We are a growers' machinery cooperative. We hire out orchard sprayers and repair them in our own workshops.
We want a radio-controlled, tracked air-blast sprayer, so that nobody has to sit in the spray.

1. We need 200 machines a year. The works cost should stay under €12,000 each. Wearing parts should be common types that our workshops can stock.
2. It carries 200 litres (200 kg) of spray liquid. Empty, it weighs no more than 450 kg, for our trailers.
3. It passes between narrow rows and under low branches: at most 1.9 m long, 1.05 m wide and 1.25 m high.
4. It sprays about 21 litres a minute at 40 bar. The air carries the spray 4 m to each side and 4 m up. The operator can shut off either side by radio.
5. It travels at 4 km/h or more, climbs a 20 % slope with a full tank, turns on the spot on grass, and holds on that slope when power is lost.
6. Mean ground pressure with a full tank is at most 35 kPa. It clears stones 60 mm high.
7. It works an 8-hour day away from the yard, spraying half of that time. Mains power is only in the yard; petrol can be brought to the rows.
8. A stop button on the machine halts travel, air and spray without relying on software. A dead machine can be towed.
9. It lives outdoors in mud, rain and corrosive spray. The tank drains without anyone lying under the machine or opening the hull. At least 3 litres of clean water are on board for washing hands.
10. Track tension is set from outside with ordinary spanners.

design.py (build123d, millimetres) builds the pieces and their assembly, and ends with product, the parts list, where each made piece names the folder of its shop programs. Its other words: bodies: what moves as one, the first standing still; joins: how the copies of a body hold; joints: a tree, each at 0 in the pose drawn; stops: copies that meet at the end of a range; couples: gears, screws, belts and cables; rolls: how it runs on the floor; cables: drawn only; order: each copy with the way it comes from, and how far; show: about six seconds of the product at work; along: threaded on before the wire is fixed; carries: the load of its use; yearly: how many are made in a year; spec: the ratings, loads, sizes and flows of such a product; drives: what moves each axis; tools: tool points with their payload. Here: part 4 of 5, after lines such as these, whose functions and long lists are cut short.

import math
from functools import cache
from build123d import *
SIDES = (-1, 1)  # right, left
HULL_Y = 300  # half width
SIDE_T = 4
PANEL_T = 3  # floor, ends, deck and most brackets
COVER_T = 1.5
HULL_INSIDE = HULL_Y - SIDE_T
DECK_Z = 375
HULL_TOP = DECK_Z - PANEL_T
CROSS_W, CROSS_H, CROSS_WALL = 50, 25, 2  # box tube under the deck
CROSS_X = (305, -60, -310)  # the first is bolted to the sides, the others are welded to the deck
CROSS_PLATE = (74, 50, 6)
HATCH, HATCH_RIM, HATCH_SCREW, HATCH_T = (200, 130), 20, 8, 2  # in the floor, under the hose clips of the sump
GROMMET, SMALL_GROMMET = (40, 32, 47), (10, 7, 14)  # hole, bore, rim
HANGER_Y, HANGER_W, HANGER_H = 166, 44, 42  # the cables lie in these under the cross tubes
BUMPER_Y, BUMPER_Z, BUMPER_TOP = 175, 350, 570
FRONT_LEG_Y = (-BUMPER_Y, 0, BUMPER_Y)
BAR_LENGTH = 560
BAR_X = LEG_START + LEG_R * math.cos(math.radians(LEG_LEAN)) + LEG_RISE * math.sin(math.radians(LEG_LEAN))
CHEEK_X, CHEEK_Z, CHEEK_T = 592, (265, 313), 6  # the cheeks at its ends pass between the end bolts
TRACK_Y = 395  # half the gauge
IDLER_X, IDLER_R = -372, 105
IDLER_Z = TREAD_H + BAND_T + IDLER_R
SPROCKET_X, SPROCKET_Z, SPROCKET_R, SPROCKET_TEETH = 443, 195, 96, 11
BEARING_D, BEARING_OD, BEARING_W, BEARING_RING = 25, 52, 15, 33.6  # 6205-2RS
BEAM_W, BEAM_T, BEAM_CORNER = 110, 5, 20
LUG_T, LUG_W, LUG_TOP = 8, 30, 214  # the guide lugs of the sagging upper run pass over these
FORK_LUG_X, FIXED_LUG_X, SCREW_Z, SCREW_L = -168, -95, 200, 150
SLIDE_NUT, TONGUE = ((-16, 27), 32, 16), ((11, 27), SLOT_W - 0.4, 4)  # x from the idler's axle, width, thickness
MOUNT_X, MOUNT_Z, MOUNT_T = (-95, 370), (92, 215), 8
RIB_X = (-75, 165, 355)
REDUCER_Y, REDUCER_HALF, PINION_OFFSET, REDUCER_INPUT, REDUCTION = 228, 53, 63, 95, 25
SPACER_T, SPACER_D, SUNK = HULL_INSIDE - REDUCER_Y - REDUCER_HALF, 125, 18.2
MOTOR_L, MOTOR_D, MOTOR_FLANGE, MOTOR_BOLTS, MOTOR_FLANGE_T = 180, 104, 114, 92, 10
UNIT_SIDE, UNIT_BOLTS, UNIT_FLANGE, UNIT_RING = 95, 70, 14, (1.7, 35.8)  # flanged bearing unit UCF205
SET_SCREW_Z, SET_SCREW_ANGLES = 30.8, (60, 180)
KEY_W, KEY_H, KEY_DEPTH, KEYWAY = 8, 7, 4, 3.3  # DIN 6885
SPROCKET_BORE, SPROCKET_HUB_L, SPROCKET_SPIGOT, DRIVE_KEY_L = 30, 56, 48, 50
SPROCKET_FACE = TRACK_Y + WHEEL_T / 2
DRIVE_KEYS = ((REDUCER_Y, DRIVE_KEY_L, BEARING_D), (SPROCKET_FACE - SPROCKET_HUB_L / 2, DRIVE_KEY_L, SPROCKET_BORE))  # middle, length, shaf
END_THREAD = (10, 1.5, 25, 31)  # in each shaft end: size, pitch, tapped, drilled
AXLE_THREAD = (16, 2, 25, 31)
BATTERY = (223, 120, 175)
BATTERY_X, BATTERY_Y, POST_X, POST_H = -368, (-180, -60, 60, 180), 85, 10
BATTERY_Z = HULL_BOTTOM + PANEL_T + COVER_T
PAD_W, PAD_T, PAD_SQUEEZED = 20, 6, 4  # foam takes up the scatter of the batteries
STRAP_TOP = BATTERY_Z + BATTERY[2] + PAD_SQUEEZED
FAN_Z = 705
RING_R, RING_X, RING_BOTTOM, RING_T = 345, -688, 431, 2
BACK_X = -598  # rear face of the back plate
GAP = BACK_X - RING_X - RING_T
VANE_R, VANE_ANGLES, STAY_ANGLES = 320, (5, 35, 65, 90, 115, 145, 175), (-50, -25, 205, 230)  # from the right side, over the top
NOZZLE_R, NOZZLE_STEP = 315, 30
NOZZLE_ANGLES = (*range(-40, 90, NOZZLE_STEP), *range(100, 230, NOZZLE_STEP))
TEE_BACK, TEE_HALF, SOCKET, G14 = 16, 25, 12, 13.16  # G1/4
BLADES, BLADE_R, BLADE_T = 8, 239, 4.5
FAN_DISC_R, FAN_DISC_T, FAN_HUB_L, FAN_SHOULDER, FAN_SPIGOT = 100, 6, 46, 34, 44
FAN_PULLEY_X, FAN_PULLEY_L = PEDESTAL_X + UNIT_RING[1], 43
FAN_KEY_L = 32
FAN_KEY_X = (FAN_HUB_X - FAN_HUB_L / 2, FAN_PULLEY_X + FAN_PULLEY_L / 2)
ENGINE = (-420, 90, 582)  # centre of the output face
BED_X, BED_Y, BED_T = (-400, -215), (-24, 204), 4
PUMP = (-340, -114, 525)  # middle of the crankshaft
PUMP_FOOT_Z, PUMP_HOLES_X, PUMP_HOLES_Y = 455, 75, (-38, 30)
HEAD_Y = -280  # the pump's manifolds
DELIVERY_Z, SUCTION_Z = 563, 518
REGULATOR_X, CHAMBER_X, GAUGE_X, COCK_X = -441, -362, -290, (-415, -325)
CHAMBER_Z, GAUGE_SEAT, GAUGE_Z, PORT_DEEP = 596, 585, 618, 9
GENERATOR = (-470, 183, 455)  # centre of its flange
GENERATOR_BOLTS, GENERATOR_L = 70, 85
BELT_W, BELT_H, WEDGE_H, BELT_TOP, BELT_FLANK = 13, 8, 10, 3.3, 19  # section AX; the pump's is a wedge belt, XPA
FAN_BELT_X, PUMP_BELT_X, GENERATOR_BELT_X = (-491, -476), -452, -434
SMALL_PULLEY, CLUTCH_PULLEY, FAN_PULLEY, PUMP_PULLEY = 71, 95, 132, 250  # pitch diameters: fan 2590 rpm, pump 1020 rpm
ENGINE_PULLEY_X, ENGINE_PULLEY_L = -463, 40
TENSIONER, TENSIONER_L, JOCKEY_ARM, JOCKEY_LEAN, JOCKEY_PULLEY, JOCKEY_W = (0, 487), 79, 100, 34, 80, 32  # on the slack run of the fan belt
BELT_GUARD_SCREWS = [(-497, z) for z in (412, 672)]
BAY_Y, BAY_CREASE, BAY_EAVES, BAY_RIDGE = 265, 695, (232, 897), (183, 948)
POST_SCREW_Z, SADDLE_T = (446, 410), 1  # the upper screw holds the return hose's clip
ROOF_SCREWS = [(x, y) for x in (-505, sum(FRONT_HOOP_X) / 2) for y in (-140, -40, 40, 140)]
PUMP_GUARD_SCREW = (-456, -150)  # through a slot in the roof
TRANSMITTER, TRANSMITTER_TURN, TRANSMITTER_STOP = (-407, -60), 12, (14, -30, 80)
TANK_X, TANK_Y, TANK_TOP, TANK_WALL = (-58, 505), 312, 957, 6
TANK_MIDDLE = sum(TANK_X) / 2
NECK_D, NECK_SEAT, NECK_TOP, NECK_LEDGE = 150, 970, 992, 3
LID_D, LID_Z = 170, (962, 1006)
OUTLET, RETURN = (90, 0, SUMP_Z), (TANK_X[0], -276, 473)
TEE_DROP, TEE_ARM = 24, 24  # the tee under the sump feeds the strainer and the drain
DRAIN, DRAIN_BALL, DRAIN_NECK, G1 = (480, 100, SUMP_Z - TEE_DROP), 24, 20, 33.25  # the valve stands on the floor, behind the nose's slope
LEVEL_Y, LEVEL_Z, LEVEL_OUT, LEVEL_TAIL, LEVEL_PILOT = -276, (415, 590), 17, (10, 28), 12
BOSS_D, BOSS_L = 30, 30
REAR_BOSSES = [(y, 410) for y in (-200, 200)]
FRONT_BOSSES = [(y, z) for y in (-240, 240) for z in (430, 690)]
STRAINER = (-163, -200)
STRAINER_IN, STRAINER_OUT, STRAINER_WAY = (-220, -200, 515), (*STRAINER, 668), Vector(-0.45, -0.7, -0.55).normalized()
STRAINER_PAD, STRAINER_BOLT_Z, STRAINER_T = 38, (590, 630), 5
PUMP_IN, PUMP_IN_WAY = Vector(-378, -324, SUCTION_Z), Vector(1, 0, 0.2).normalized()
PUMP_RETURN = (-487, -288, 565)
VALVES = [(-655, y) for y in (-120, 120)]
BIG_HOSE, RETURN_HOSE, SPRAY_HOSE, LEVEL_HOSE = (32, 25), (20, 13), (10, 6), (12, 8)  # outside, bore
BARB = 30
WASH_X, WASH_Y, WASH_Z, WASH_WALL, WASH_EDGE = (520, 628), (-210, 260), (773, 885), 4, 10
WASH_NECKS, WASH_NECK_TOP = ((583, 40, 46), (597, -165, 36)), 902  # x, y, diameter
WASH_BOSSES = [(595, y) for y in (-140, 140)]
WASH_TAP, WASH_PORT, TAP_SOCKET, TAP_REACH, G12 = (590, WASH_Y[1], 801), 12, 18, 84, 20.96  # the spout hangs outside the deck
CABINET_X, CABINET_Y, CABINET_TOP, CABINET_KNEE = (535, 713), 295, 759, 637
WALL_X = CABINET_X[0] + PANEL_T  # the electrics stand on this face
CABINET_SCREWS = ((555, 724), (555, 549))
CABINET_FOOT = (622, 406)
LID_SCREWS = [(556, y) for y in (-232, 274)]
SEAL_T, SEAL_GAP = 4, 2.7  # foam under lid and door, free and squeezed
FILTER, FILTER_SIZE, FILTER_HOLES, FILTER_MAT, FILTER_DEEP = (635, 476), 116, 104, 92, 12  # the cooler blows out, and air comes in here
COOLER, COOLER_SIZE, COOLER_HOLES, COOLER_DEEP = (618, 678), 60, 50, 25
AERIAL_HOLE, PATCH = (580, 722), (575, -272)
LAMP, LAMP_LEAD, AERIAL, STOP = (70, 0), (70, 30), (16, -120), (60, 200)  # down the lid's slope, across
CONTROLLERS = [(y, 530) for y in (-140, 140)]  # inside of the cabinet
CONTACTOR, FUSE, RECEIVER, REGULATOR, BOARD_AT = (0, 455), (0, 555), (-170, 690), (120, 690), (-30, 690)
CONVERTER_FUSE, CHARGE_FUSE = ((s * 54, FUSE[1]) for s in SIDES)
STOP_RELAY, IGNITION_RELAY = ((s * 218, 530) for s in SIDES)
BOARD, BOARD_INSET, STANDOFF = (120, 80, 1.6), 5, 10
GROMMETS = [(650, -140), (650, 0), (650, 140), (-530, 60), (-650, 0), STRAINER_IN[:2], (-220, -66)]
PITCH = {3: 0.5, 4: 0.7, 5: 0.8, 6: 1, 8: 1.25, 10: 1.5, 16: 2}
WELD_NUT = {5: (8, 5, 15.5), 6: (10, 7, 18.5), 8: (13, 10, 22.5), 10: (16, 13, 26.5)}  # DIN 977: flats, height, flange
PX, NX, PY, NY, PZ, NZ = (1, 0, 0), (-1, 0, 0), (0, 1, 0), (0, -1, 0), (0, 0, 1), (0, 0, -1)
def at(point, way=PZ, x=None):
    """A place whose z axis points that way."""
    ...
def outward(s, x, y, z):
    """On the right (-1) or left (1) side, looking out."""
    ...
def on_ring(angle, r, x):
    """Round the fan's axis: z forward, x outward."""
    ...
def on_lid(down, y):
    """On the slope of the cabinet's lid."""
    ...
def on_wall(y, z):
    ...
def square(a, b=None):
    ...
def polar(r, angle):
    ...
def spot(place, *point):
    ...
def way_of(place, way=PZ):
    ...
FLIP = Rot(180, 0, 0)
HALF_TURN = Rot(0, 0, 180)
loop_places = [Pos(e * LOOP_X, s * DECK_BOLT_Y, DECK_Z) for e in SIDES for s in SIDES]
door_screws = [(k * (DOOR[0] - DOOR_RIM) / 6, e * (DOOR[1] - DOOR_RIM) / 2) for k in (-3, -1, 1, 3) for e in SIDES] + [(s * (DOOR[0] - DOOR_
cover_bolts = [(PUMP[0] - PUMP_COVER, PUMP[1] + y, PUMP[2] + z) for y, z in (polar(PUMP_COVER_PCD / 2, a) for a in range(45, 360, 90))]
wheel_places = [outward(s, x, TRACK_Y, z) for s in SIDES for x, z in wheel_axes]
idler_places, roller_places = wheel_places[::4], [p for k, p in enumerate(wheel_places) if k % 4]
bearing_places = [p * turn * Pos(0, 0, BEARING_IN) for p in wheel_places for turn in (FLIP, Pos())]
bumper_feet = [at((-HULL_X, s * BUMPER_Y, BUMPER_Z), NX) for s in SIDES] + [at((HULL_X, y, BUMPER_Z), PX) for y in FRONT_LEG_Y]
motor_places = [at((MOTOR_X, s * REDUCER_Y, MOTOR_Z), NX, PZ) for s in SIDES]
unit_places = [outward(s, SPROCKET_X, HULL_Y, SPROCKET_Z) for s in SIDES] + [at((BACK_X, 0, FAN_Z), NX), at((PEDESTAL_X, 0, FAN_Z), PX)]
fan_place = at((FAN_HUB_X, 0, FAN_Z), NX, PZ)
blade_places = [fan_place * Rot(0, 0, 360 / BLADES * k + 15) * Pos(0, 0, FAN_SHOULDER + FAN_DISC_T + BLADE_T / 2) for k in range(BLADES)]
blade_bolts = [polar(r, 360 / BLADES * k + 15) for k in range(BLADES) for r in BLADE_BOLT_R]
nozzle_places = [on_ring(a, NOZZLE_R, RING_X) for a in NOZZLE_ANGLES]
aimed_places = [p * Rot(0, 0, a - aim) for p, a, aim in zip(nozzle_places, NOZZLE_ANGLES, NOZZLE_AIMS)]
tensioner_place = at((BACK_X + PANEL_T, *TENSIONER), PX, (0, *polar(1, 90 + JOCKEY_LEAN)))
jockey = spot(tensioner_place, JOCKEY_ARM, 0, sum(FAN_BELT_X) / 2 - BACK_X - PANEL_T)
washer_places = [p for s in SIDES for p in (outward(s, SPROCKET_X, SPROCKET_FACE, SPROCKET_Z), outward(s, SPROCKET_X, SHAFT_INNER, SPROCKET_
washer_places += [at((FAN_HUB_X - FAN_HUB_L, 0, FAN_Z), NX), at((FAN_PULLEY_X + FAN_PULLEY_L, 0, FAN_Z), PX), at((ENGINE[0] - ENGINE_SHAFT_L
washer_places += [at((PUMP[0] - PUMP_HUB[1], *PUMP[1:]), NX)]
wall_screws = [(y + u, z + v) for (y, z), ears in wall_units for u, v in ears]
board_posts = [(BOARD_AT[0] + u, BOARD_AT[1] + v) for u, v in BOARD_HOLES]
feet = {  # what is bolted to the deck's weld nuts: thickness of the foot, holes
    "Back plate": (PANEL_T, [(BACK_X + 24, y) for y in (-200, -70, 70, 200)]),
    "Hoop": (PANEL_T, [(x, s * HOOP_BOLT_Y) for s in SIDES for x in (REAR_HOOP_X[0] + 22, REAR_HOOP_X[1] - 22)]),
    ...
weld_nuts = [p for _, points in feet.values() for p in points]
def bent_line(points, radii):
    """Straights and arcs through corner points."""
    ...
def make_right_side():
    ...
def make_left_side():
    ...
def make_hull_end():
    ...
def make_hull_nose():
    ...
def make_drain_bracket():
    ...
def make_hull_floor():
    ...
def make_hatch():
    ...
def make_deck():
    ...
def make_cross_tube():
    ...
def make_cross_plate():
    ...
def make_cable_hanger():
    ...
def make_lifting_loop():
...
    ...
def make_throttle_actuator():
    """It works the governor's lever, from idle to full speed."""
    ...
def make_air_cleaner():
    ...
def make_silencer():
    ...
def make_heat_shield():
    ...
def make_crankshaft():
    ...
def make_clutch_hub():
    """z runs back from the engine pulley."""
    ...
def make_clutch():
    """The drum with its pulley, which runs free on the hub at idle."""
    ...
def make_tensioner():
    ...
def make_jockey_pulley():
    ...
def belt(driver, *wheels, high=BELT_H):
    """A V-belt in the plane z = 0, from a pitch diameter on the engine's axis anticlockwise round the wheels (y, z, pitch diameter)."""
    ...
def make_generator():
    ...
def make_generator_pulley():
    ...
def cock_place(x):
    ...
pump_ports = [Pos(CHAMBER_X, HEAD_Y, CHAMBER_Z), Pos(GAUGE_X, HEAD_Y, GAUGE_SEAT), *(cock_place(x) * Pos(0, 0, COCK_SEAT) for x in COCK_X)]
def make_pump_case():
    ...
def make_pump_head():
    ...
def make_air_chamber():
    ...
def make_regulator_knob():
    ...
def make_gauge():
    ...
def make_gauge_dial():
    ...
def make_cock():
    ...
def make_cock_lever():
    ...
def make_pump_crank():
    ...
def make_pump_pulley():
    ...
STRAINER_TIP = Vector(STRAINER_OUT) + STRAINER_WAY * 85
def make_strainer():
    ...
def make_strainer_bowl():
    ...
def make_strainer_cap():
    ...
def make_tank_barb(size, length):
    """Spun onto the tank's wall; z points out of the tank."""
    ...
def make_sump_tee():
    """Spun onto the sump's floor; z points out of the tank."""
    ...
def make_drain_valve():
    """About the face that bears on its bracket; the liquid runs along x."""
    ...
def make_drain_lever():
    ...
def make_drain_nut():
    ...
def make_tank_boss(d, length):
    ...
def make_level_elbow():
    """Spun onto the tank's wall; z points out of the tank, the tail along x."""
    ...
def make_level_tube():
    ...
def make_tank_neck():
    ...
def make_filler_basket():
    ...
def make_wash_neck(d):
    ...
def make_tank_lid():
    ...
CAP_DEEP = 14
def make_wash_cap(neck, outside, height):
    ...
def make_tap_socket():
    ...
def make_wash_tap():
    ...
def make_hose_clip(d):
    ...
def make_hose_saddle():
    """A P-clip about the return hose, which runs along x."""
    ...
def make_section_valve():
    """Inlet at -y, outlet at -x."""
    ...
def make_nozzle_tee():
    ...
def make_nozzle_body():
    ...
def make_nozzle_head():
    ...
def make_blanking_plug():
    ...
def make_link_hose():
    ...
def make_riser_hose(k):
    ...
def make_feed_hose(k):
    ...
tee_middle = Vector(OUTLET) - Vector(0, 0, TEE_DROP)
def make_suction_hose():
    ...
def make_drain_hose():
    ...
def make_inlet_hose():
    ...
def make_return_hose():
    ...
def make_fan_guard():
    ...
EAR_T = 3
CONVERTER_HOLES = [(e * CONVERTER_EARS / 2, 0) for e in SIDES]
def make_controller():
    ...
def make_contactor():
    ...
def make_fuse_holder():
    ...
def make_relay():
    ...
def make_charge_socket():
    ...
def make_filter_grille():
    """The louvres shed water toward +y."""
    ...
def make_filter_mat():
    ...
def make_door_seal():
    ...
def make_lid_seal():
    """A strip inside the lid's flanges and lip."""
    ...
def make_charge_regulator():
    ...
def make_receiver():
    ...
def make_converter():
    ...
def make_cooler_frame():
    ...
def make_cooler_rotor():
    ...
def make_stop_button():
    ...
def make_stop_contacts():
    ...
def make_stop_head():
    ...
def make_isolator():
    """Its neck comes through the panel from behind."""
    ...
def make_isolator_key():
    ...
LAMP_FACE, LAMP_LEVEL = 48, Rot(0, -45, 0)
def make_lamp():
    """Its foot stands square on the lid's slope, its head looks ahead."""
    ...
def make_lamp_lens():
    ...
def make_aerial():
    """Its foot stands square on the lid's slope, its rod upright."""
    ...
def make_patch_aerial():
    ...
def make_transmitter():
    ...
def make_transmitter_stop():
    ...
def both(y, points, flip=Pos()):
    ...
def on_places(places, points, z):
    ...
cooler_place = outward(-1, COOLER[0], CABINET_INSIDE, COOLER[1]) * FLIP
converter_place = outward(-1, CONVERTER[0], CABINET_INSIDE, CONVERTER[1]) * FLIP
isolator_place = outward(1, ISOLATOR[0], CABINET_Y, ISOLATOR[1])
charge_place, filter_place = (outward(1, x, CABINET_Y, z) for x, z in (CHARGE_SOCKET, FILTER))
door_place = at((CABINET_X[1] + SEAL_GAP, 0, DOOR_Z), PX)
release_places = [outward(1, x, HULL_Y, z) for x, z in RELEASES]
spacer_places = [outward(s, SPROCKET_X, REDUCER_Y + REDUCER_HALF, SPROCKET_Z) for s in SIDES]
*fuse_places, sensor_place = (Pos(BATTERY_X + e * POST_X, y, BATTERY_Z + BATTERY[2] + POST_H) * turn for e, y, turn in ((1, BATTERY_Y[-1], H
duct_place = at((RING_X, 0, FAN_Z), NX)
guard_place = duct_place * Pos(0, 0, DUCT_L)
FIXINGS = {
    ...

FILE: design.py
    "Tensioner": ("flange", 10, 20, None, [at((BACK_X, *TENSIONER), NX)]),
    "Pump guard": ("flange", 6, 12, None, [at(p, NX) * Pos(0, 0, COVER_T) for p in cover_bolts]),
    "Belt guard": ("flange", 6, 12, None, [outward(1, x, BAY_Y + COVER_T, z) for x, z in BELT_GUARD_SCREWS]),
    "Saddle": ("flange", 6, 12, None, [outward(-1, POST_MIDDLE, BAY_Y + t, z) for t, z in zip((SADDLE_T, 0), POST_SCREW_Z)]),
    "Pump": ("flange", 8, 16, None, [at((PUMP[0] + e * PUMP_HOLES_X / 2, PUMP[1] + y, PUMP_FOOT_Z - PANEL_T), NZ) for e in SIDES for y in PUMP_HOLES_Y]),
    "Generator": ("flange", 8, 16, None, on_places([at(GENERATOR, PX)], square(GENERATOR_BOLTS), SIDE_T)),
    "Strainer": ("flange", 6, 16, None, [at((STRAINER[0], STRAINER[1] + STRAINER_PAD + STRAINER_T, z), PY) for z in STRAINER_BOLT_Z]),
    "Tank": ("flange", 8, 20, None, [at((TANK_X[0] - BOSS_L - SIDE_T, *p), NX) for p in REAR_BOSSES] + [on_wall(*p) for p in FRONT_BOSSES]),
    "Wash tank": ("flange", 6, 10, None, [at((*p, CABINET_TOP), NZ) for p in WASH_BOSSES]),
    "Roof": ("round", 6, 12, None, [Pos(*p, BAY_RIDGE[1] + COVER_T) for p in (*ROOF_SCREWS, PUMP_GUARD_SCREW)]),
    "Shell": ("flange", 6, 12, None, both(CABINET_Y, (*CABINET_SCREWS, CABINET_FOOT))),
    "Lid": ("round", 6, 12, None, [Pos(*p, LID_TOP) for p in LID_SCREWS]),
    "Door": ("round", 6, 16, None, on_places([door_place], door_screws, COVER_T)),
    "Filter": ("round", 4, 20, FILTER_DEEP + COVER_T, on_places([filter_place], square(FILTER_HOLES), FILTER_DEEP)),
    "Wall": ("flange", 5, 12, None, [on_wall(*p) * Pos(0, 0, EAR_T) for p in wall_screws]),

    "Board": ("round", 3, 6, None, [on_wall(*p) * Pos(0, 0, STANDOFF + BOARD[2]) for p in board_posts]),
    "Cooler": ("round", 4, 35, COVER_T + COOLER_DEEP, on_places([cooler_place * FLIP], square(COOLER_HOLES), COVER_T)),
    "Converter": ("round", 4, 12, COVER_T + EAR_T, on_places([converter_place * FLIP], CONVERTER_HOLES, COVER_T)),
    **{name: ("flange", 8, 16, None, [Pos(*p, DECK_Z + t) for p in points]) for name, (t, points) in feet.items()},
}


def bolts(use):
    kind, d, length, _, places = FIXINGS[use]
    return [p * {"flange": make_flange_bolt, "round": make_round_screw, "sunk": make_sunk_screw}[kind](d, length) for p in places]


def nuts(use):
    kind, d, _, grip, places = FIXINGS[use]
    return [p * Pos(0, 0, -grip) * FLIP * (make_flange_nut if kind == "flange" else make_lock_nut)(d) for p in places]


def behind(use, depth, hosts):
    """Weld nuts that far behind the heads of a use's bolts, each with the copy that carries it."""
    places = FIXINGS[use][4]
    return [(host, p * Pos(0, 0, -depth) * FLIP) for host, p in zip(hosts, places) if host]


WELD_NUTS = {  # name: thread, and for each copy its carrier and place
    "Wall weld nut": (5, behind("Wall", EAR_T + PANEL_T, len(wall_screws) * ["Cabinet back-1"])),
    "Cover weld nut": (6, behind("Roof", COVER_T + PANEL_T, 2 * ["Right hoop-1"] + 2 * ["Left hoop-1"]) + behind("Roof", COVER_T + SIDE_T, 4 * [None] + 2 * ["Bay post-1"] + 2 * ["Bay post-2"])
                       + behind("Shell", COVER_T + PANEL_T, [host for n in (1, 2) for host in (*2 * ["Cabinet back-1"], f"Cabinet foot-{n}")]) + behind("Lid", COVER_T + PANEL_T, 2 * ["Cabinet back-1"])
                       + behind("Door", 2 * COVER_T + SEAL_GAP, len(door_screws) * ["Cabinet shell-1"]) + behind("Hatch", HATCH_T + PANEL_T, 4 * ["Hull floor-1"]) + behind("Belt guard", COVER_T + PANEL_T, 2 * ["Left hoop-1"])
                       + behind("Saddle", SADDLE_T + SIDE_T, ["Bay post-1"]) + behind("Saddle", SIDE_T, [None, "Bay post-1"]) + behind("Roof", 2 * COVER_T, len(ROOF_SCREWS) * [None] + ["Pump guard-1"])),
    "Weld nut": (8, [("Deck-1", at((*p, HULL_TOP), NZ)) for p in weld_nuts] + behind("Cross", SIDE_T + CROSS_PLATE[2], 2 * ["Cross plate-1"] + 2 * ["Cross plate-2"]) + behind("Strap", 2 * PANEL_T, 2 * ["Battery strap-1"])
                 + behind("Bed", PANEL_T + BED_T, 4 * ["Engine bed-1"])),
    "Hull weld nut": (10, behind("End", SIDE_T + PANEL_T, 2 * (4 * ["Hull end-1"] + 4 * ["Hull nose-1"])) + behind("Floor", PANEL_T + SIDE_T + MOUNT_T, 2 * ["Beam mount-1"] + 2 * ["Beam mount-2"])
                      + behind("Towing", CHEEK_T + SIDE_T, 2 * ["Right side-1"] + 2 * ["Left side-1"])),
}


def welded_nuts(name):
    d, seats = WELD_NUTS[name]
    return [p * make_weld_nut(d) for _, p in seats]


def copies(piece, places):
    return [p * piece for p in places]


def key_place(shaft_place, z, d):
    return shaft_place * at((d / 2 - KEY_DEPTH, 0, z), PX, PZ)


track_sides = [Pos(0, s * TRACK_Y, 0) for s in SIDES]
upright = Rot(90, 0, 0)  # a wheel's plane stands along the track
drive_places = [outward(s, SPROCKET_X, 0, SPROCKET_Z) for s in SIDES]
fan_shaft_place = at((0, 0, FAN_Z), PX, PZ)
screw_places = [at((FIXED_LUG_X + LUG_T / 2, s * TRACK_Y, SCREW_Z), PX) for s in SIDES]
fork_nut_places = [at((FORK_LUG_X + LUG_T / 2, s * TRACK_Y, SCREW_Z), PX) for s in SIDES]
set_screw_places = [p * at((*polar(BEARING_D / 2 + 6, a), SET_SCREW_Z), (*polar(1, a), 0)) for p in unit_places for a in SET_SCREW_ANGLES]
pump_axis, generator_axis = at(PUMP, NX, PZ), at(GENERATOR, PX, PZ)
rail_middle = Pos(PUMP[0], PUMP[1], 0)
knob_place = Pos(REGULATOR_X, HEAD_Y, DELIVERY_Z + 145)
gauge_place = at((GAUGE_X, HEAD_Y, GAUGE_Z), NY)
transmitter_place = Pos(*TRANSMITTER, BAY_RIDGE[1] + COVER_T) * Rot(0, 0, TRANSMITTER_TURN)
plug_places = [on_ring(a, NOZZLE_R, RING_X) * at((0, e * TEE_HALF, -TEE_BACK), (0, e, 0)) for a, e in zip(NOZZLE_ANGLES[4:6], SIDES)]
link_starts = NOZZLE_ANGLES[:4] + NOZZLE_ANGLES[5:9]
big_clips = [at(tee_middle - Vector(TEE_ARM + 14, 0, 0), NX, PZ), at(Vector(STRAINER_IN) + Vector(0, 0, 20), PZ) * HALF_TURN, at(STRAINER_TIP - STRAINER_WAY * 18, STRAINER_WAY), at(PUMP_IN + PUMP_IN_WAY * 57, PUMP_IN_WAY),
             at(tee_middle + Vector(TEE_ARM + 14, 0, 0), PX, PZ), at(Vector(DRAIN) - Vector(DRAIN_NECK + 10, 0, 0), NX, PZ)]
small_clips = [at(Vector(PUMP_RETURN) - Vector(0, 0, 11), NZ), at(Vector(RETURN) - Vector(20, 0, 0), NX)]
level_places = [at((TANK_X[1], LEVEL_Y, z), PX, way) for z, way in zip(LEVEL_Z, (PZ, NZ))]
level_clips = [at(spot(p, LEVEL_TAIL[0] + 6, 0, LEVEL_OUT), PZ, NX) for p in level_places]
tap_place = at(WASH_TAP, PY)
belt_plane = Plane.YZ.location

if __name__ == "__main__":
    assembly = Compound(children=[
        Pos() * make_hull_floor(),  # Hull floor-1
        Pos() * make_right_side(),  # Right side-1
        Pos() * make_left_side(),  # Left side-1
        HALF_TURN * make_hull_end(),  # Hull end-1
        Pos() * make_hull_nose(),  # Hull nose-1
        Pos() * make_hatch(),  # Hatch-1
        Pos() * make_deck(),  # Deck-1
        *copies(make_cross_tube(), [Pos(x, 0, HULL_TOP - CROSS_H / 2) for x in CROSS_X]),  # Cross tube
        *copies(make_cross_plate(), [Pos(CROSS_X[0], s * (HULL_INSIDE - CROSS_PLATE[2] / 2), 0) for s in SIDES]),  # Cross plate
        *copies(make_lifting_loop(), loop_places),  # Lifting loop
        *copies(make_cable_hanger(), [Pos(x, s * HANGER_Y, 0) * turn for x in CROSS_X[:2] for s, turn in zip(SIDES, (HALF_TURN, Pos()))]),  # Cable hanger
        *welded_nuts("Weld nut"),  # Weld nut
        *welded_nuts("Hull weld nut"),  # Hull weld nut
        *welded_nuts("Cover weld nut"),  # Cover weld nut
        *welded_nuts("Wall weld nut"),  # Wall weld nut
        *copies(make_grommet(GROMMET, PANEL_T), [Pos(*p, DECK_Z) for p in GROMMETS]),  # Grommet
        *copies(make_grommet(SMALL_GROMMET, COVER_T), (outward(-1, AERIAL_HOLE[0], CABINET_Y, AERIAL_HOLE[1]), on_lid(*LAMP_LEAD))),  # Small grommet
        Pos() * make_rear_bumper(),  # Rear bumper-1
        *copies(make_bumper_leg(), [Pos(0, y, 0) for y in FRONT_LEG_Y]),  # Bumper leg
        at(FRONT_LEG[-1], PY) * make_bumper_bar(),  # Bumper bar-1
        *copies(make_tube_plug(), [outward(s, BAR_X, BAR_LENGTH / 2, BUMPER_TOP) for s in SIDES]),  # Tube plug
        *copies(make_bumper_foot(), bumper_feet),  # Bumper foot
        Pos() * make_towing_plate(),  # Towing plate-1
        *copies(make_towing_cheek(), [Pos(0, s * (HULL_Y + CHEEK_T / 2), 0) for s in SIDES]),  # Towing cheek
        Pos(BATTERY_X, 0, BATTERY_Z - COVER_T) * make_battery_tray(),  # Battery tray-1
        *copies(make_battery(), [Pos(BATTERY_X, y, BATTERY_Z) for y in BATTERY_Y]),  # Battery
        Pos(BATTERY_X, 0, 0) * make_battery_strap(),  # Battery strap-1
        *copies(make_battery_pad(), [Pos(BATTERY_X, 0, STRAP_TOP), *(at((BATTERY_X + e * (BATTERY[0] / 2 + PAD_SQUEEZED), 0, BATTERY_Z + 17), (e, 0, 0), PZ) for e in SIDES)]),  # Battery pad
        *copies(make_terminal_fuse(), fuse_places),  # Terminal fuse
        sensor_place * make_battery_sensor(),  # Battery sensor-1
        Pos(BATTERY_X, 0, STRAP_TOP + PANEL_T) * make_equaliser(),  # Equaliser-1
        *copies(make_track(), [p * upright for p in track_sides]),  # Track
        *copies(make_track_beam(), track_sides),  # Track beam
        *copies(make_beam_mount(), [Pos(0, s * (HULL_Y + MOUNT_T / 2), 0) for s in SIDES]),  # Beam mount
        *copies(make_beam_rib(), [Pos(x, 0, 0) * turn for turn in (HALF_TURN, Pos()) for x in RIB_X]),  # Beam rib
        *copies(make_tension_lug(), [Pos(x, 0, 0) * p for x in (FIXED_LUG_X, FORK_LUG_X) for p in track_sides]),  # Tension lug
        *copies(make_idler_fork(), track_sides),  # Idler fork
        *copies(make_hexagon_bolt(10, SCREW_L), screw_places),  # Tension screw
        *copies(make_lock_nut(10), [p * Pos(0, 0, -LUG_T - 0.2) * FLIP for p in screw_places]),  # Thrust nut
        *copies(make_weld_nut(10), fork_nut_places),  # Fork nut
        *copies(make_roller(), roller_places),  # Roller
        *copies(make_idler_hub(), idler_places),  # Idler hub
        *copies(make_idler_wheel(), [Pos(IDLER_X, s * TRACK_Y, IDLER_Z) * upright for s in SIDES]),  # Idler wheel
        *copies(make_axle(), roller_places),  # Axle
        *copies(make_idler_axle(), idler_places),  # Idler axle
        *copies(make_slide_nut(), [p * Pos(0, 0, -BEAM_W / 2) for p in idler_places]),  # Slide nut
        *copies(make_bearing_inner(), bearing_places),  # Bearing inner ring
        *copies(make_bearing_outer(), bearing_places),  # Bearing outer ring
        *copies(make_axle_spacer(), [p * Pos(0, 0, BEARING_W) for p in bearing_places]),  # Axle spacer
        *copies(make_sprocket(), [Pos(SPROCKET_X, s * TRACK_Y, SPROCKET_Z) * upright for s in SIDES]),  # Sprocket
        *copies(make_sprocket_hub(), [p * Pos(0, 0, SPROCKET_FACE - SPROCKET_HUB_L) for p in drive_places]),  # Sprocket hub
        *copies(make_drive_shaft(), drive_places),  # Drive shaft
        *copies(make_key(DRIVE_KEY_L), [key_place(p, z, d) for p in drive_places for z, _, d in DRIVE_KEYS]),  # Long key
        *copies(make_key(FAN_KEY_L), [key_place(fan_shaft_place, x, BEARING_D) for x in FAN_KEY_X]),  # Key
        *copies(make_end_washer(), washer_places),  # End washer
        *copies(make_unit_housing(), unit_places),  # Flange bearing
        *copies(make_unit_ring(), unit_places),  # Flange bearing ring
        *copies(make_set_screw(), set_screw_places),  # Set screw
        *copies(make_reducer_spacer(), spacer_places),  # Reducer spacer
        *copies(make_reducer_case(), [Pos(SPROCKET_X, s * REDUCER_Y, SPROCKET_Z) for s in SIDES]),  # Reducer case
        *copies(make_reducer_wheel(), [p * Pos(0, 0, REDUCER_Y) for p in drive_places]),  # Reducer wheel
        *copies(make_reducer_pinion(), motor_places),  # Reducer pinion
        *copies(make_motor_stator(), motor_places),  # Motor stator
        *copies(make_motor_rotor(), motor_places),  # Motor rotor
        *copies(make_brake_body(), [p * Pos(0, 0, MOTOR_L) for p in motor_places]),  # Brake body
        *copies(make_brake_disc(), [p * Pos(0, 0, MOTOR_L) for p in motor_places]),  # Brake disc
        *copies(make_release_handle(), release_places),  # Release handle
        *copies(make_flange_nut(10), [p * Pos(0, 0, -SIDE_T) * FLIP for p in release_places]),  # Release nut
        Pos() * make_back_plate(),  # Back plate-1
        Pos() * make_fan_pedestal(),  # Fan pedestal-1
        fan_shaft_place * make_fan_shaft(),  # Fan shaft-1
        fan_place * make_fan_hub(),  # Fan hub-1
        fan_place * Pos(0, 0, FAN_SHOULDER) * make_fan_disc(),  # Fan disc-1
        *copies(make_fan_blade(), blade_places),  # Fan blade
        fan_place * Pos(0, 0, FAN_SHOULDER + FAN_DISC_T + BLADE_T) * make_blade_clamp(),  # Blade clamp-1
        fan_shaft_place * Pos(0, 0, FAN_PULLEY_X) * make_fan_pulley(),  # Fan pulley-1
        Pos() * make_nozzle_ring(),  # Nozzle ring-1
        duct_place * make_duct(),  # Duct-1
        guard_place * make_fan_guard(),  # Fan guard-1
        *copies(make_vane(), [on_ring(a, VANE_R, BACK_X - GAP / 2) for a in VANE_ANGLES]),  # Vane
        *copies(make_ring_stay(), [on_ring(a, VANE_R, BACK_X - GAP) for a in STAY_ANGLES]),  # Ring stay
        *copies(make_nozzle_tee(), nozzle_places),  # Nozzle tee
        *copies(make_nozzle_body(), aimed_places),  # Nozzle body
        *copies(make_nozzle_head(), aimed_places),  # Nozzle head
        *copies(make_blanking_plug(), plug_places),  # Blanking plug
        *copies(make_link_hose(), [Pos(0, 0, FAN_Z) * Rot(NOZZLE_ANGLES[0] - a, 0, 0) * Pos(0, 0, -FAN_Z) for a in link_starts]),  # Link hose
        Pos() * make_riser_hose(0),  # Right riser hose-1
        Pos() * make_riser_hose(1),  # Left riser hose-1
        Pos() * make_feed_hose(0),  # Right feed hose-1
        Pos() * make_feed_hose(1),  # Left feed hose-1
        *copies(make_section_valve(), [Pos(*p, DECK_Z) for p in VALVES]),  # Section valve
        Pos() * make_engine_bed(),  # Engine bed-1
        Pos(ENGINE) * make_engine_block(),  # Engine block-1
        Pos(ENGINE) * make_engine_tank(),  # Engine tank-1
        Pos(ENGINE) * make_engine_starter(),  # Engine starter-1
        Pos(ENGINE) * make_air_cleaner(),  # Air cleaner-1
        Pos(ENGINE) * make_silencer(),  # Silencer-1
        Pos(ENGINE) * make_heat_shield(),  # Heat shield-1
        Pos(ENGINE) * make_throttle_actuator(),  # Throttle actuator-1
        Pos(ENGINE) * make_crankshaft(),  # Crankshaft-1
        at((ENGINE_PULLEY_X, *ENGINE[1:]), PX, PZ) * make_engine_pulley(),  # Engine pulley-1
        at((ENGINE_PULLEY_X, *ENGINE[1:]), NX, PZ) * make_clutch(),  # Clutch-1
        at((ENGINE_PULLEY_X, *ENGINE[1:]), NX, PZ) * make_clutch_hub(),  # Clutch hub-1
        tensioner_place * make_tensioner(),  # Tensioner-1
        at(jockey, PX) * make_jockey_pulley(),  # Jockey pulley-1
        *copies(belt(CLUTCH_PULLEY, (0, FAN_Z, FAN_PULLEY), (jockey.Y, jockey.Z, JOCKEY_PULLEY)), [Pos(x, 0, 0) * belt_plane for x in FAN_BELT_X]),  # Fan belt
        Pos(PUMP_BELT_X, 0, 0) * belt_plane * belt(SMALL_PULLEY, (*PUMP[1:], PUMP_PULLEY), high=WEDGE_H),  # Pump belt-1
        Pos(GENERATOR_BELT_X, 0, 0) * belt_plane * belt(SMALL_PULLEY, (*GENERATOR[1:], SMALL_PULLEY)),  # Generator belt-1
        Pos() * make_generator_bracket(),  # Generator bracket-1
        Pos(GENERATOR) * make_generator(),  # Generator-1
        generator_axis * make_generator_pulley(),  # Generator pulley-1
        Pos() * make_belt_guard(),  # Belt guard-1
        Pos() * make_pump_guard(),  # Pump guard-1
        *copies(make_pump_rail(), (rail_middle, rail_middle * HALF_TURN)),  # Pump rail
        Pos() * make_pump_case(),  # Pump case-1
        Pos() * make_pump_head(),  # Pump head-1
        pump_ports[0] * make_air_chamber(),  # Air chamber-1
        knob_place * make_regulator_knob(),  # Regulator knob-1
        gauge_place * make_gauge(),  # Gauge-1
        gauge_place * make_gauge_dial(),  # Gauge dial-1
        *copies(make_cock(), map(cock_place, COCK_X)),  # Cock
        *copies(make_cock_lever(), map(cock_place, COCK_X)),  # Cock lever
        pump_axis * make_pump_crank(),  # Pump crank-1
        pump_axis * Pos(0, 0, PUMP[0] - PUMP_BELT_X) * make_pump_pulley(),  # Pump pulley-1
        Pos() * make_strainer_bracket(),  # Strainer bracket-1
        Pos() * make_strainer(),  # Strainer-1
        Pos(*STRAINER, 468) * make_strainer_bowl(),  # Strainer bowl-1
        Pos(*STRAINER, 678) * make_strainer_cap(),  # Strainer cap-1
        Pos() * make_suction_hose(),  # Suction hose-1
        Pos() * make_inlet_hose(),  # Inlet hose-1
        Pos() * make_return_hose(),  # Return hose-1
        Pos() * make_drain_hose(),  # Drain hose-1
        Pos(POST_MIDDLE, *RETURN[1:]) * make_hose_saddle(),  # Hose saddle-1
        *copies(make_hose_clip(BIG_HOSE[0]), big_clips),  # Large hose clip
        *copies(make_hose_clip(RETURN_HOSE[0]), small_clips),  # Small hose clip
        Pos() * make_right_hoop(),  # Right hoop-1
        Pos() * make_left_hoop(),  # Left hoop-1
        *copies(make_bay_post(), (Pos(), Pos(2 * POST_MIDDLE, 0, 0) * HALF_TURN)),  # Bay post
        Pos() * make_roof(),  # Roof-1
        transmitter_place * make_transmitter(),  # Transmitter-1
        transmitter_place * Pos(TRANSMITTER_STOP) * make_transmitter_stop(),  # Transmitter stop-1
        Pos() * make_tank(),  # Tank-1
        Pos(TANK_MIDDLE, 0, NECK_SEAT) * make_tank_neck(),  # Tank neck-1
        Pos(TANK_MIDDLE, 0, NECK_SEAT + NECK_LEDGE) * make_filler_basket(),  # Filler basket-1
        Pos(0, DRAIN[1], 0) * make_drain_bracket(),  # Drain bracket-1
        Pos(DRAIN) * make_drain_valve(),  # Drain valve-1
        Pos(DRAIN) * make_drain_lever(),  # Drain lever-1
        at(DRAIN, NX) * Pos(0, 0, PANEL_T) * make_drain_nut(),  # Drain nut-1
        Pos(TANK_MIDDLE, 0, LID_Z[0]) * make_tank_lid(),  # Tank lid-1
        at(OUTLET, NZ) * make_sump_tee(),  # Sump tee-1
        at(RETURN, NX) * make_tank_barb(RETURN_HOSE, BARB + 4),  # Return barb-1
        *copies(make_level_elbow(), level_places),  # Level elbow
        level_places[0] * at((LEVEL_TAIL[0], 0, LEVEL_OUT), PX) * make_level_tube(),  # Level tube-1
        *copies(make_hose_clip(LEVEL_HOSE[0]), level_clips),  # Level clip
        *copies(make_tank_boss(8, BOSS_L), [at((TANK_X[0], *p), NX) for p in REAR_BOSSES] + [at((TANK_X[1], *p), PX) for p in FRONT_BOSSES]),  # Tank boss
        *copies(make_tank_bracket(), [Pos(0, y, 0) for y, _ in REAR_BOSSES]),  # Tank bracket
        Pos() * make_wash_tank(),  # Wash tank-1
        *copies(make_tank_boss(6, WASH_Z[0] - LID_TOP), [at((*p, WASH_Z[0]), NZ) for p in WASH_BOSSES]),  # Wash tank boss
        Pos(*WASH_NECKS[0][:2], WASH_Z[1]) * make_wash_neck(WASH_NECKS[0][2]),  # Filler neck-1
        Pos(*WASH_NECKS[1][:2], WASH_Z[1]) * make_wash_neck(WASH_NECKS[1][2]),  # Vent neck-1
        Pos(*WASH_NECKS[0][:2], WASH_NECK_TOP - CAP_DEEP) * make_wash_cap(WASH_NECKS[0][2], 58, 19),  # Filler cap-1
        Pos(*WASH_NECKS[1][:2], WASH_NECK_TOP - CAP_DEEP) * make_wash_cap(WASH_NECKS[1][2], 52, 25),  # Vent cap-1
        tap_place * make_tap_socket(),  # Tap socket-1
        tap_place * Pos(0, 0, TAP_SOCKET) * make_wash_tap(),  # Wash tap-1
        Pos() * make_cabinet_back(),  # Cabinet back-1
        *copies(make_cabinet_foot(), [Pos(CABINET_FOOT[0], 0, 0) * turn for turn in (HALF_TURN, Pos())]),  # Cabinet foot
        Pos() * make_cabinet_shell(),  # Cabinet shell-1
        Pos() * make_cabinet_lid(),  # Cabinet lid-1
        Pos() * make_lid_seal(),  # Lid seal-1
        door_place * make_cabinet_door(),  # Cabinet door-1
        door_place * Pos(0, 0, -SEAL_T) * make_door_seal(),  # Door seal-1
        filter_place * make_filter_grille(),  # Filter grille-1
        filter_place * make_filter_mat(),  # Filter mat-1
        charge_place * make_charge_socket(),  # Charge socket-1
        *copies(make_controller(), [on_wall(*p) for p in CONTROLLERS]),  # Motor controller
        on_wall(*CONTACTOR) * make_contactor(),  # Contactor-1
        on_wall(*FUSE) * make_fuse_holder(),  # Fuse holder-1
        on_wall(*CHARGE_FUSE) * make_fuse_holder(),  # Charge fuse-1
        on_wall(*CONVERTER_FUSE) * make_fuse_holder(),  # Converter fuse-1
        on_wall(*STOP_RELAY) * make_relay(),  # Stop relay-1
        on_wall(*IGNITION_RELAY) * make_relay(),  # Ignition relay-1
        on_wall(*RECEIVER) * make_receiver(),  # Receiver-1
        on_wall(*REGULATOR) * make_charge_regulator(),  # Charge regulator-1
        *copies(make_standoff(), [on_wall(*p) for p in board_posts]),  # Standoff
        on_wall(*BOARD_AT) * Pos(0, 0, STANDOFF) * make_control_board(),  # Control board-1
        converter_place * make_converter(),  # Converter-1
        cooler_place * make_cooler_frame(),  # Cooler frame-1
        cooler_place * make_cooler_rotor(),  # Cooler rotor-1
        isolator_place * make_isolator(),  # Isolator-1
        isolator_place * make_isolator_key(),  # Isolator key-1
        on_lid(*STOP) * make_stop_button(),  # Stop button-1
        on_lid(*STOP) * make_stop_contacts(),  # Stop contacts-1
        on_lid(*STOP) * make_stop_head(),  # Stop head-1
        *copies(make_panel_nut(), [isolator_place, *(p * Pos(0, 0, -COVER_T) * FLIP for p in (on_lid(*STOP), charge_place))]),  # Panel nut
        on_lid(*LAMP) * make_lamp(),  # Lamp-1
        on_lid(*LAMP) * LAMP_LEVEL * make_lamp_lens(),  # Lamp lens-1
        on_lid(*LAMP) * Pos(0, 0, -COVER_T) * FLIP * make_flange_nut(8),  # Lamp nut-1

        on_lid(*AERIAL) * make_aerial(),  # Aerial-1
        on_lid(*AERIAL) * Pos(0, 0, -COVER_T) * FLIP * make_flange_nut(6),  # Aerial nut-1
        Pos(*PATCH, LID_TOP) * make_patch_aerial(),  # Patch aerial-1
        *bolts("Hull"),  # Hull bolt
        *nuts("Hull"),  # Hull nut
        *bolts("End"),  # End bolt
        *bolts("Deck"),  # Deck bolt
        *nuts("Deck"),  # Deck nut
        *bolts("Cross"),  # Cross bolt
        *bolts("Bumper"),  # Bumper bolt
        *nuts("Bumper"),  # Bumper nut
        *bolts("Towing"),  # Towing bolt
        *bolts("Strap"),  # Strap bolt
        *bolts("Axle"),  # Axle bolt
        *bolts("Idler"),  # Idler bolt
        *bolts("Hatch"),  # Hatch bolt
        *bolts("Mount"),  # Mount bolt
        *nuts("Mount"),  # Mount nut
        *bolts("Floor"),  # Floor bolt
        *bolts("Spacer"),  # Spacer bolt
        *bolts("Post fuse"),  # Post fuse bolt
        *bolts("Reducer"),  # Reducer bolt
        *bolts("Motor"),  # Motor bolt
        *bolts("Brake"),  # Brake bolt
        *bolts("Shaft"),  # Shaft bolt
        *bolts("Bearing"),  # Bearing bolt
        *nuts("Bearing"),  # Bearing nut
        *bolts("Front bearing"),  # Front bearing bolt
        *nuts("Front bearing"),  # Front bearing nut
        *bolts("Pedestal"),  # Pedestal bolt
        *nuts("Pedestal"),  # Pedestal nut
        *bolts("Blade"),  # Blade bolt
        *bolts("Ring"),  # Ring bolt
        *nuts("Ring"),  # Ring nut
        *bolts("Tie"),  # Tie bolt
        *nuts("Tie"),  # Tie nut
        *bolts("Guard"),  # Guard bolt
        *nuts("Guard"),  # Guard nut
        *bolts("Engine"),  # Engine bolt
        *bolts("Throttle"),  # Throttle bolt
        *bolts("Tensioner"),  # Tensioner bolt
        *bolts("Pump guard"),  # Pump guard bolt
        *bolts("Saddle"),  # Saddle bolt
        *bolts("Pump"),  # Pump bolt
        *bolts("Generator"),  # Generator bolt
        *bolts("Strainer"),  # Strainer bolt
        *bolts("Tank"),  # Tank bolt
        *bolts("Wash tank"),  # Wash tank bolt
        *bolts("Roof"),  # Roof bolt
        *bolts("Shell"),  # Shell bolt
        *bolts("Lid"),  # Lid bolt
        *bolts("Door"),  # Door bolt
        *bolts("Filter"),  # Filter bolt
        *nuts("Filter"),  # Filter nut
        *bolts("Wall"),  # Wall bolt
        *bolts("Board"),  # Board bolt
        *bolts("Cooler"),  # Cooler bolt
        *nuts("Cooler"),  # Cooler nut
        *bolts("Converter"),  # Converter bolt
        *nuts("Converter"),  # Converter nut
        *bolts("Back plate"),  # Back plate bolt
        *bolts("Hoop"),  # Hoop bolt
        *bolts("Post"),  # Post bolt
        *bolts("Bed"),  # Bed bolt
        *bolts("Rail"),  # Rail bolt
        *bolts("Generator foot"),  # Generator foot bolt
        *bolts("Belt guard"),  # Belt guard bolt
        *bolts("Strainer foot"),  # Strainer foot bolt
        *bolts("Tank foot"),  # Tank foot bolt
        *bolts("Valve"),  # Valve bolt
        *bolts("Cabinet"),  # Cabinet bolt
    ])


# The product


def thread(d, start, way, length, male=False, pitch=None):
    return {"male": male, "d": d, "pitch": pitch or PITCH[d], "from": list(Vector(start)), "to": list(Vector(start) + Vector(way) * length)}


def pipe_thread(start, way, length, male=False):
    return thread(G14, start, way, length, male, 1.337)


def made(name, material, finish, threads=()):
    return {name: {"folder": name.lower().replace(" ", "_"), "material": material, "finish": finish, **({"threads": list(threads)} if threads else {})}}


def bought(name, material, finish, grams, threads=(), **more):
    return {"bought": name, "material": material, "finish": finish, "grams": round(grams, 1), **({"threads": list(threads)} if threads else {}), **more}


def end_threads(profile, size):
    return [thread(size[0], (0, 0, z), way, size[2]) for z, way in ((profile[0][1], NZ), (profile[-1][1], PZ))]


def weld_nut(d, finish):
    return bought(f"hexagon weld nut with flange M{d}, DIN 977", STEEL, finish, 0.02 * d**3, [thread(d, (0, 0, 0), PZ, WELD_NUT[d][1])])


def flange_nut(d):
    return bought(f"serrated flange nut M{d}, class 8, zinc plated, DIN 6923", "steel, class 8", ZINC, 0.015 * d**3, [thread(d, (0, 0, 0), PZ, d)])


def fixing_pieces():
    """Loose nuts lock themselves; bolts without one have a locking patch."""
    for use, (kind, d, length, grip, _) in FIXINGS.items():
        head, standard, finish = {"flange": ("hex flange bolt", "DIN 6921", ZINC), "sunk": ("countersunk socket screw", "ISO 10642", "zinc steel"),
                                  "round": ("button head screw", "ISO 7380", "zinc steel") if d == 6 else ("pan head screw", "ISO 7045", "zinc steel")}[kind]
        grams = (0.0145 if kind == "flange" else 0.008) * d**3 + 0.0062 * d * d * length
        plain = 0.62 * d * (kind == "sunk")
        name = f"{head} M{d} x {length}, class 8.8, zinc plated, {standard}" + ("" if grip else ", with locking patch")
        yield f"{use} bolt", bought(name, "steel, class 8.8", finish, grams, [thread(d, (0, 0, -plain), NZ, length - plain, True)])
        if grip:
            yield f"{use} nut", flange_nut(d) if kind == "flange" else {"bought": f"ISO10511 M{d}"}


def named(piece, *numbers):
    return [f"{piece}-{n}" for n in numbers]


def every(piece, count):
    return named(piece, *range(1, count + 1))


def put(names, way=PZ, travel=60):
    return {"put": [names] if isinstance(names, str) else list(names), "from": [round(v, 4) for v in Vector(way)], "travel": travel}


def led(name, *moves):
    """Brought in round a corner; the moves run from its place outward."""
    return {"put": [name], "path": [[round(v, 1) for v in Vector(move)] for move in moves]}


def first(*names):
    return {"put": list(names)}


def laid(names, how="threaded"):
    return [{"put": [name], "in_place": how} for name in names]


def group(name, *steps):
    return {"group": name, "steps": list(steps)}


def fix(use, *numbers, travel=0):
    """The bolts of one use, side by side where they come the same way, and then their nuts."""
    _, d, length, grip, places = FIXINGS[use]
    ways = {}
    for n in numbers or range(1, len(places) + 1):
        ways.setdefault(tuple(round(v, 4) for v in way_of(places[n - 1])), []).append(n)
    steps = [put(named(f"{use} bolt", *ns), way, travel or length + 1) for way, ns in ways.items()]
    return steps + [put(named(f"{use} nut", *ns), -Vector(way), travel or length - grip + 1) for way, ns in ways.items() if grip]


def nuts_on(*hosts):
    """The weld nuts of these copies, side by side where they come the same way."""
    ways = {}
    for name, (_, seats) in WELD_NUTS.items():
        for n, (host, place) in enumerate(seats, 1):
            if host in hosts:
                ways.setdefault(tuple(round(v, 4) for v in way_of(place)), []).append(f"{name}-{n}")
    return [put(names, way, 5) for way, names in ways.items()]


def with_nuts(host):
    return group(host.lower(), first(host), *nuts_on(host))


def set_screws(*numbers):
    return [put(f"Set screw-{n}", way_of(set_screw_places[n - 1]), 8) for n in numbers]


def wheel_steps(k):
    """Wheel k with its bearings, axle and spacers."""
    out, (a, b) = way_of(wheel_places[k]), (2 * k + 1, 2 * k + 2)
    wheel = [first(f"Roller-{k - k // 4}")] if k % 4 else [first(f"Idler hub-{k // 4 + 1}"), put(f"Idler wheel-{k // 4 + 1}", out)]
    axle = f"Axle-{k - k // 4}" if k % 4 else f"Idler axle-{k // 4 + 1}"
    rings = lambda n: [f"Bearing outer ring-{n}", f"Bearing inner ring-{n}"]
    return group(f"wheel {k + 1}", *wheel, put(rings(a), -out, 25), put(axle, out, 100), put(rings(b), out, 35), put(f"Axle spacer-{a}", -out, 15), put(f"Axle spacer-{b}", out, 15))


def side_steps(k):
    """The groups of one side's running gear and drive."""
    n, out = k + 1, Vector(0, SIDES[k], 0)
    one = lambda *pieces: [f"{p}-{n}" for p in pieces]
    return [
        *(wheel_steps(4 * k + j) for j in range(4)),
        with_nuts(f"Beam mount-{n}"),
        group(f"fork {n}", first(*one("Idler fork")), put(f"Tension lug-{n + 2}"), put(one("Fork nut"), PX, 10)),
        group(f"track frame {n}", first(*one("Track beam")), put(one("Tension lug")), put(named("Beam rib", 3 * k + 1, 3 * k + 2, 3 * k + 3), -out), put(f"@beam mount-{n}", -out),
              put(f"@fork {n}", NZ, 170), put(f"@wheel {4 * k + 1}", NX, 240), *(put(f"@wheel {4 * k + j}", NZ, 120) for j in (2, 3, 4)), *fix("Axle", *range(6 * k + 1, 6 * k + 7)),
              put(one("Slide nut"), -out, 10), *fix("Idler", n), put(one("Thrust nut"), PZ, 30), put(one("Tension screw"), PX, SCREW_L + 5)),
        group(f"geared motor {n}", first(*one("Reducer case", "Reducer wheel", "Reducer pinion")), put(one("Motor stator", "Motor rotor"), NX, 50), *fix("Motor", *range(4 * k + 1, 4 * k + 5)),
              put(one("Brake body", "Brake disc"), NX, 30), *fix("Brake", *range(3 * k + 1, 3 * k + 4)), put(one("Reducer spacer"), out, 20), *fix("Spacer", *range(4 * k + 1, 4 * k + 5))),
        group(f"output {n}", first(*one("Drive shaft")), put(one("Flange bearing", "Flange bearing ring"), -out, 170), *set_screws(2 * n - 1, 2 * n), put(named("Long key", 2 * n - 1, 2 * n), PX, 10)),
        group(f"sprocket {n}", first(*one("Sprocket hub")), put(one("Sprocket"), out, 20)),
    ]


def side_fitting(k):
    n, out = k + 1, Vector(0, SIDES[k], 0)
    return [
        put(f"@geared motor {n}", -out, 30), put(f"@output {n}", out, 250), *fix("Reducer", *range(4 * k + 1, 4 * k + 5)),
        put(f"@sprocket {n}", out, 120), put(f"End washer-{2 * n - 1}", out, 10), put(f"End washer-{2 * n}", -out, 10), *fix("Shaft", 2 * n - 1, 2 * n),
        led(f"@track frame {n}", (-55, 0, 0), out * 200), *fix("Mount", *range(3 * k + 1, 3 * k + 4), travel=150), *fix("Floor", 2 * k + 1, 2 * k + 2, travel=150), *laid([f"Track-{n}"], "wound"),
    ]


def lead(d, *corners, finish="black rubber", bend=3.3):
    """A cable along straight runs, with bends of so many diameters at the corners."""
    edges = bent_line([Vector(p) for p in corners], [bend * d] * len(corners))
    marks = [(e @ 0, e % 0) for e in edges] + [(edges[-1] @ 1, edges[-1] % 1)]
    return {"d": d, "finish": finish, "through": [["frame", [round(v, 1) for v in p], [round(v, 3) for v in w]] for p, w in marks]}


GREY, ORANGE, RED, BEIGE, BLACK, ZINC = "#5d6764 paint", "#dd4a20 paint", "#dc2a26 plastic", "#c5c4a0 plastic", "black paint", "yellow zinc"
HOSE_CLEAR, STEEL = "#b4b2d6 plastic", "mild steel S235"
ENGINE_UNIT = "petrol engine 420 cc, 8.5 kW at 3600 rpm, shaft 25 mm, recoil and 12 V electric start, automatic choke, stop terminal, oil level switch"
PUMP_UNIT = "three-plunger spray pump 30 l/min, 40 bar, with pressure regulator"
GAUGE_UNIT = "glycerine-filled gauge 0 to 60 bar, 54 across, G1/4 below"
COCK_UNIT = "brass ball cock G1/4, 40 bar, with lever, screw ferrule for 10 x 6 hose"
REDUCER_UNIT = "helical hypoid gearbox size 63, 25 to 1, 200 N m, 92 %, hollow shaft 25, eight M8 on 95, oil filled"
MOTOR_UNIT = "brushless motor 48 V 1500 W, 3000 rpm, 4.8 N m, Hall sensors and thermistor, second shaft end"
BRAKE_UNIT = "spring-applied brake 8 N m, 48 V 25 W, bore 14, 103 x 42.8, with hand release"
FLANGE_UNIT = "four-bolt flange ball bearing, size 205, bore 25, two M6 set screw holes"
NOZZLE_UNIT = "brass swivel nozzle G1/4 with shut-off, drip stop and 1.2 mm ceramic tip"
GENERATOR_UNIT = "permanent magnet generator 48 V 1500 W, three phase, with A 71 pulley"
STRAINER_UNIT = "suction strainer 50 mesh, 25 mm tails, shut-off cap, two M6 brass inserts"
TRANSMITTER_UNIT = "radio transmitter 2.4 GHz, two sticks, stop button, own battery"
COOLER_UNIT = "brushless fan motor with impeller, 60 x 60 x 25, 12 V 2 W"
STOP_UNIT = "emergency stop button, 22 mm hole, 40 mm head, twist release, 1 NC"
ISOLATOR_UNIT = "battery isolator switch 48 V 150 A with key"
LAMP_UNIT = "LED work lamp 12 V 18 W with M8 stud"
CLUTCH_UNIT = "centrifugal clutch pulley, bore 25, two A grooves of 95, closes at 2000 rpm"
TENSIONER_UNIT = "rubber-sprung belt tensioner size 18, 350 N, arm 100, with ball-bearing pulley, two A grooves of 80"
DRAIN_UNIT = "ball valve DN 20 with lever, G1 bulkhead thread and two 25 mm hose tails"
FILTER_UNIT = "louvred cabinet filter 116 x 116, IP54, with mat"

pieces = {}
for name in ("Hull floor", "Hatch", "Drain bracket", "Deck", "Cross tube", "Cross plate", "Cable hanger", "Lifting loop", "Battery tray", "Battery strap", "Track beam", "Beam rib", "Tension lug", "Idler hub", "Idler wheel", "Sprocket hub",
             "Beam mount", "Back plate", "Fan pedestal", "Nozzle ring", "Generator bracket", "Strainer bracket", "Right hoop", "Left hoop", "Bay post", "Roof", "Tank bracket", "Cabinet foot", "Cabinet shell", "Cabinet lid", "Cabinet door"):
    pieces |= made(name, STEEL, GREY)
for name in ("Right side", "Left side", "Hull end", "Hull nose", "Sprocket"):
    pieces |= made(name, "structural steel S355", GREY)
for name in ("Rear bumper", "Bumper leg", "Bumper bar", "Bumper foot", "Towing plate", "Towing cheek"):
    pieces |= made(name, STEEL, ORANGE)
for name in ("Engine bed", "Pump rail", "Belt guard", "Pump guard", "Fan hub", "Blade clamp"):
    pieces |= made(name, STEEL, BLACK)
for name in ("Idler fork", "Axle spacer", "Ring stay"):
    pieces |= made(name, STEEL, "zinc steel")
for name in ("Fan pulley", "Engine pulley"):
    pieces |= made(name, "aluminium 6061-T6", "aluminium")
pieces |= {
    **made("Reducer spacer", STEEL, GREY, [thread(10, (*p, SPACER_T), NZ, SPACER_T) for p in square(UNIT_BOLTS)]),
    **made("Roller", "cast iron", GREY),
    **made("Axle", "steel C45", "blackened steel", end_threads(AXLE, AXLE_THREAD)),
    **made("Idler axle", "steel C45", "blackened steel"),
    **made("Slide nut", "steel C45", "zinc steel", [thread(16, (0, 0, 0), NZ, SLIDE_NUT[2])]),
    **made("Drive shaft", "alloy steel 42CrMo4", "blackened steel", end_threads(DRIVE_SHAFT, END_THREAD)),
    **made("Fan shaft", "steel C45", "blackened steel", end_threads(FAN_SHAFT, END_THREAD)),
    **made("End washer", STEEL, "zinc steel"),
    **made("Fan disc", STEEL, BLACK, [thread(6, (*p, FAN_DISC_T), NZ, FAN_DISC_T) for p in blade_bolts]),
    **made("Fan blade", "PA6-GF30", BEIGE),
    **made("Vane", "PA6-GF30", BEIGE),
    **made("Duct", "steel DC01", GREY),
    **made("Tank", "HDPE", RED),  # both tanks are of a UV-stabilised grade
    **made("Wash tank", "HDPE", RED),
    **made("Cabinet back", STEEL, GREY, [thread(3, (WALL_X, *p), NX, PANEL_T) for p in board_posts]),
    **made("Control board", "FR4", "green plastic"),
    **dict(fixing_pieces()),
    **{name: weld_nut(d, GREY) for name, (d, _) in WELD_NUTS.items()},
    "Grommet": bought("rubber grommet for a 40 mm hole, 40 x 32, 3 mm panel", "rubber", "black rubber", 7, flexible=True),
    "Small grommet": bought("rubber grommet for a 10 mm hole, 10 x 7, 1.5 mm panel", "rubber", "black rubber", 0.7, flexible=True),
    "Tube plug": bought("ribbed plug for 25 x 2 tube", "LDPE", "#dd4a20 plastic", 2.3, flexible=True),
    "Tension screw": {"bought": f"ISO4017 M10x{SCREW_L}", "finish": ZINC},
    "Thrust nut": {"bought": "ISO10511 M10", "finish": ZINC},
    "Fork nut": weld_nut(10, "zinc steel"),
    "Set screw": {"bought": "ISO4026 M6x6"},
    "Lamp nut": flange_nut(8),
    "Aerial nut": flange_nut(6),
    "Release nut": flange_nut(10),
    "Panel nut": bought("panel nut M22 x 1.5", "PA6", "grey plastic", 4, [thread(22, (0, 0, 0), PZ, 6, pitch=1.5)]),
    "Standoff": bought("hexagon standoff M3 x 10, male and female", "brass", "brass", 2, [thread(3, (0, 0, 0), NZ, 6, True), thread(3, (0, 0, STANDOFF), NZ, 7)]),
    "Key": bought("parallel key DIN6885 A 8 x 7 x 32, steel C45", "steel C45", "bright steel", 13),
    "Long key": bought("parallel key DIN6885 A 8 x 7 x 50, steel C45", "steel C45", "bright steel", 21),
    "Bearing inner ring": {"bought": "BEARING 6205"},
    "Bearing outer ring": {"bought": "BEARING 6205"},
    "Flange bearing": bought(FLANGE_UNIT, "cast iron", "#39463f paint", 745),
    "Flange bearing ring": bought(FLANGE_UNIT, "bearing steel 100Cr6", "bright steel", 86, [thread(6, (*polar(BEARING_RING / 2, a), SET_SCREW_Z), (*polar(-1, a), 0), (BEARING_RING - BEARING_D) / 2) for a in SET_SCREW_ANGLES]),
    "Track": bought("rubber track 148 x 60 x 39, steel cords and inserts", "rubber", "#2e2f33 rubber", 9500, flexible=True),
    "Battery": bought("sealed lead-acid traction battery 12 V 50 Ah, 223 x 120 x 175", "ABS and lead", "dark grey plastic", 12500, [thread(6, (e * POST_X, 0, BATTERY[2]), PZ, POST_H) for e in SIDES]),
    "Battery pad": bought("self-adhesive EPDM foam strip 20 x 6, cut to length", "foam", "black rubber", 8),
    "Terminal fuse": bought("battery terminal fuse 125 A 58 V on its bar", "copper", "black plastic", 45),
    "Battery sensor": bought("battery terminal shunt 200 A with thermistor, for the charge regulator", "copper", "black plastic", 60),
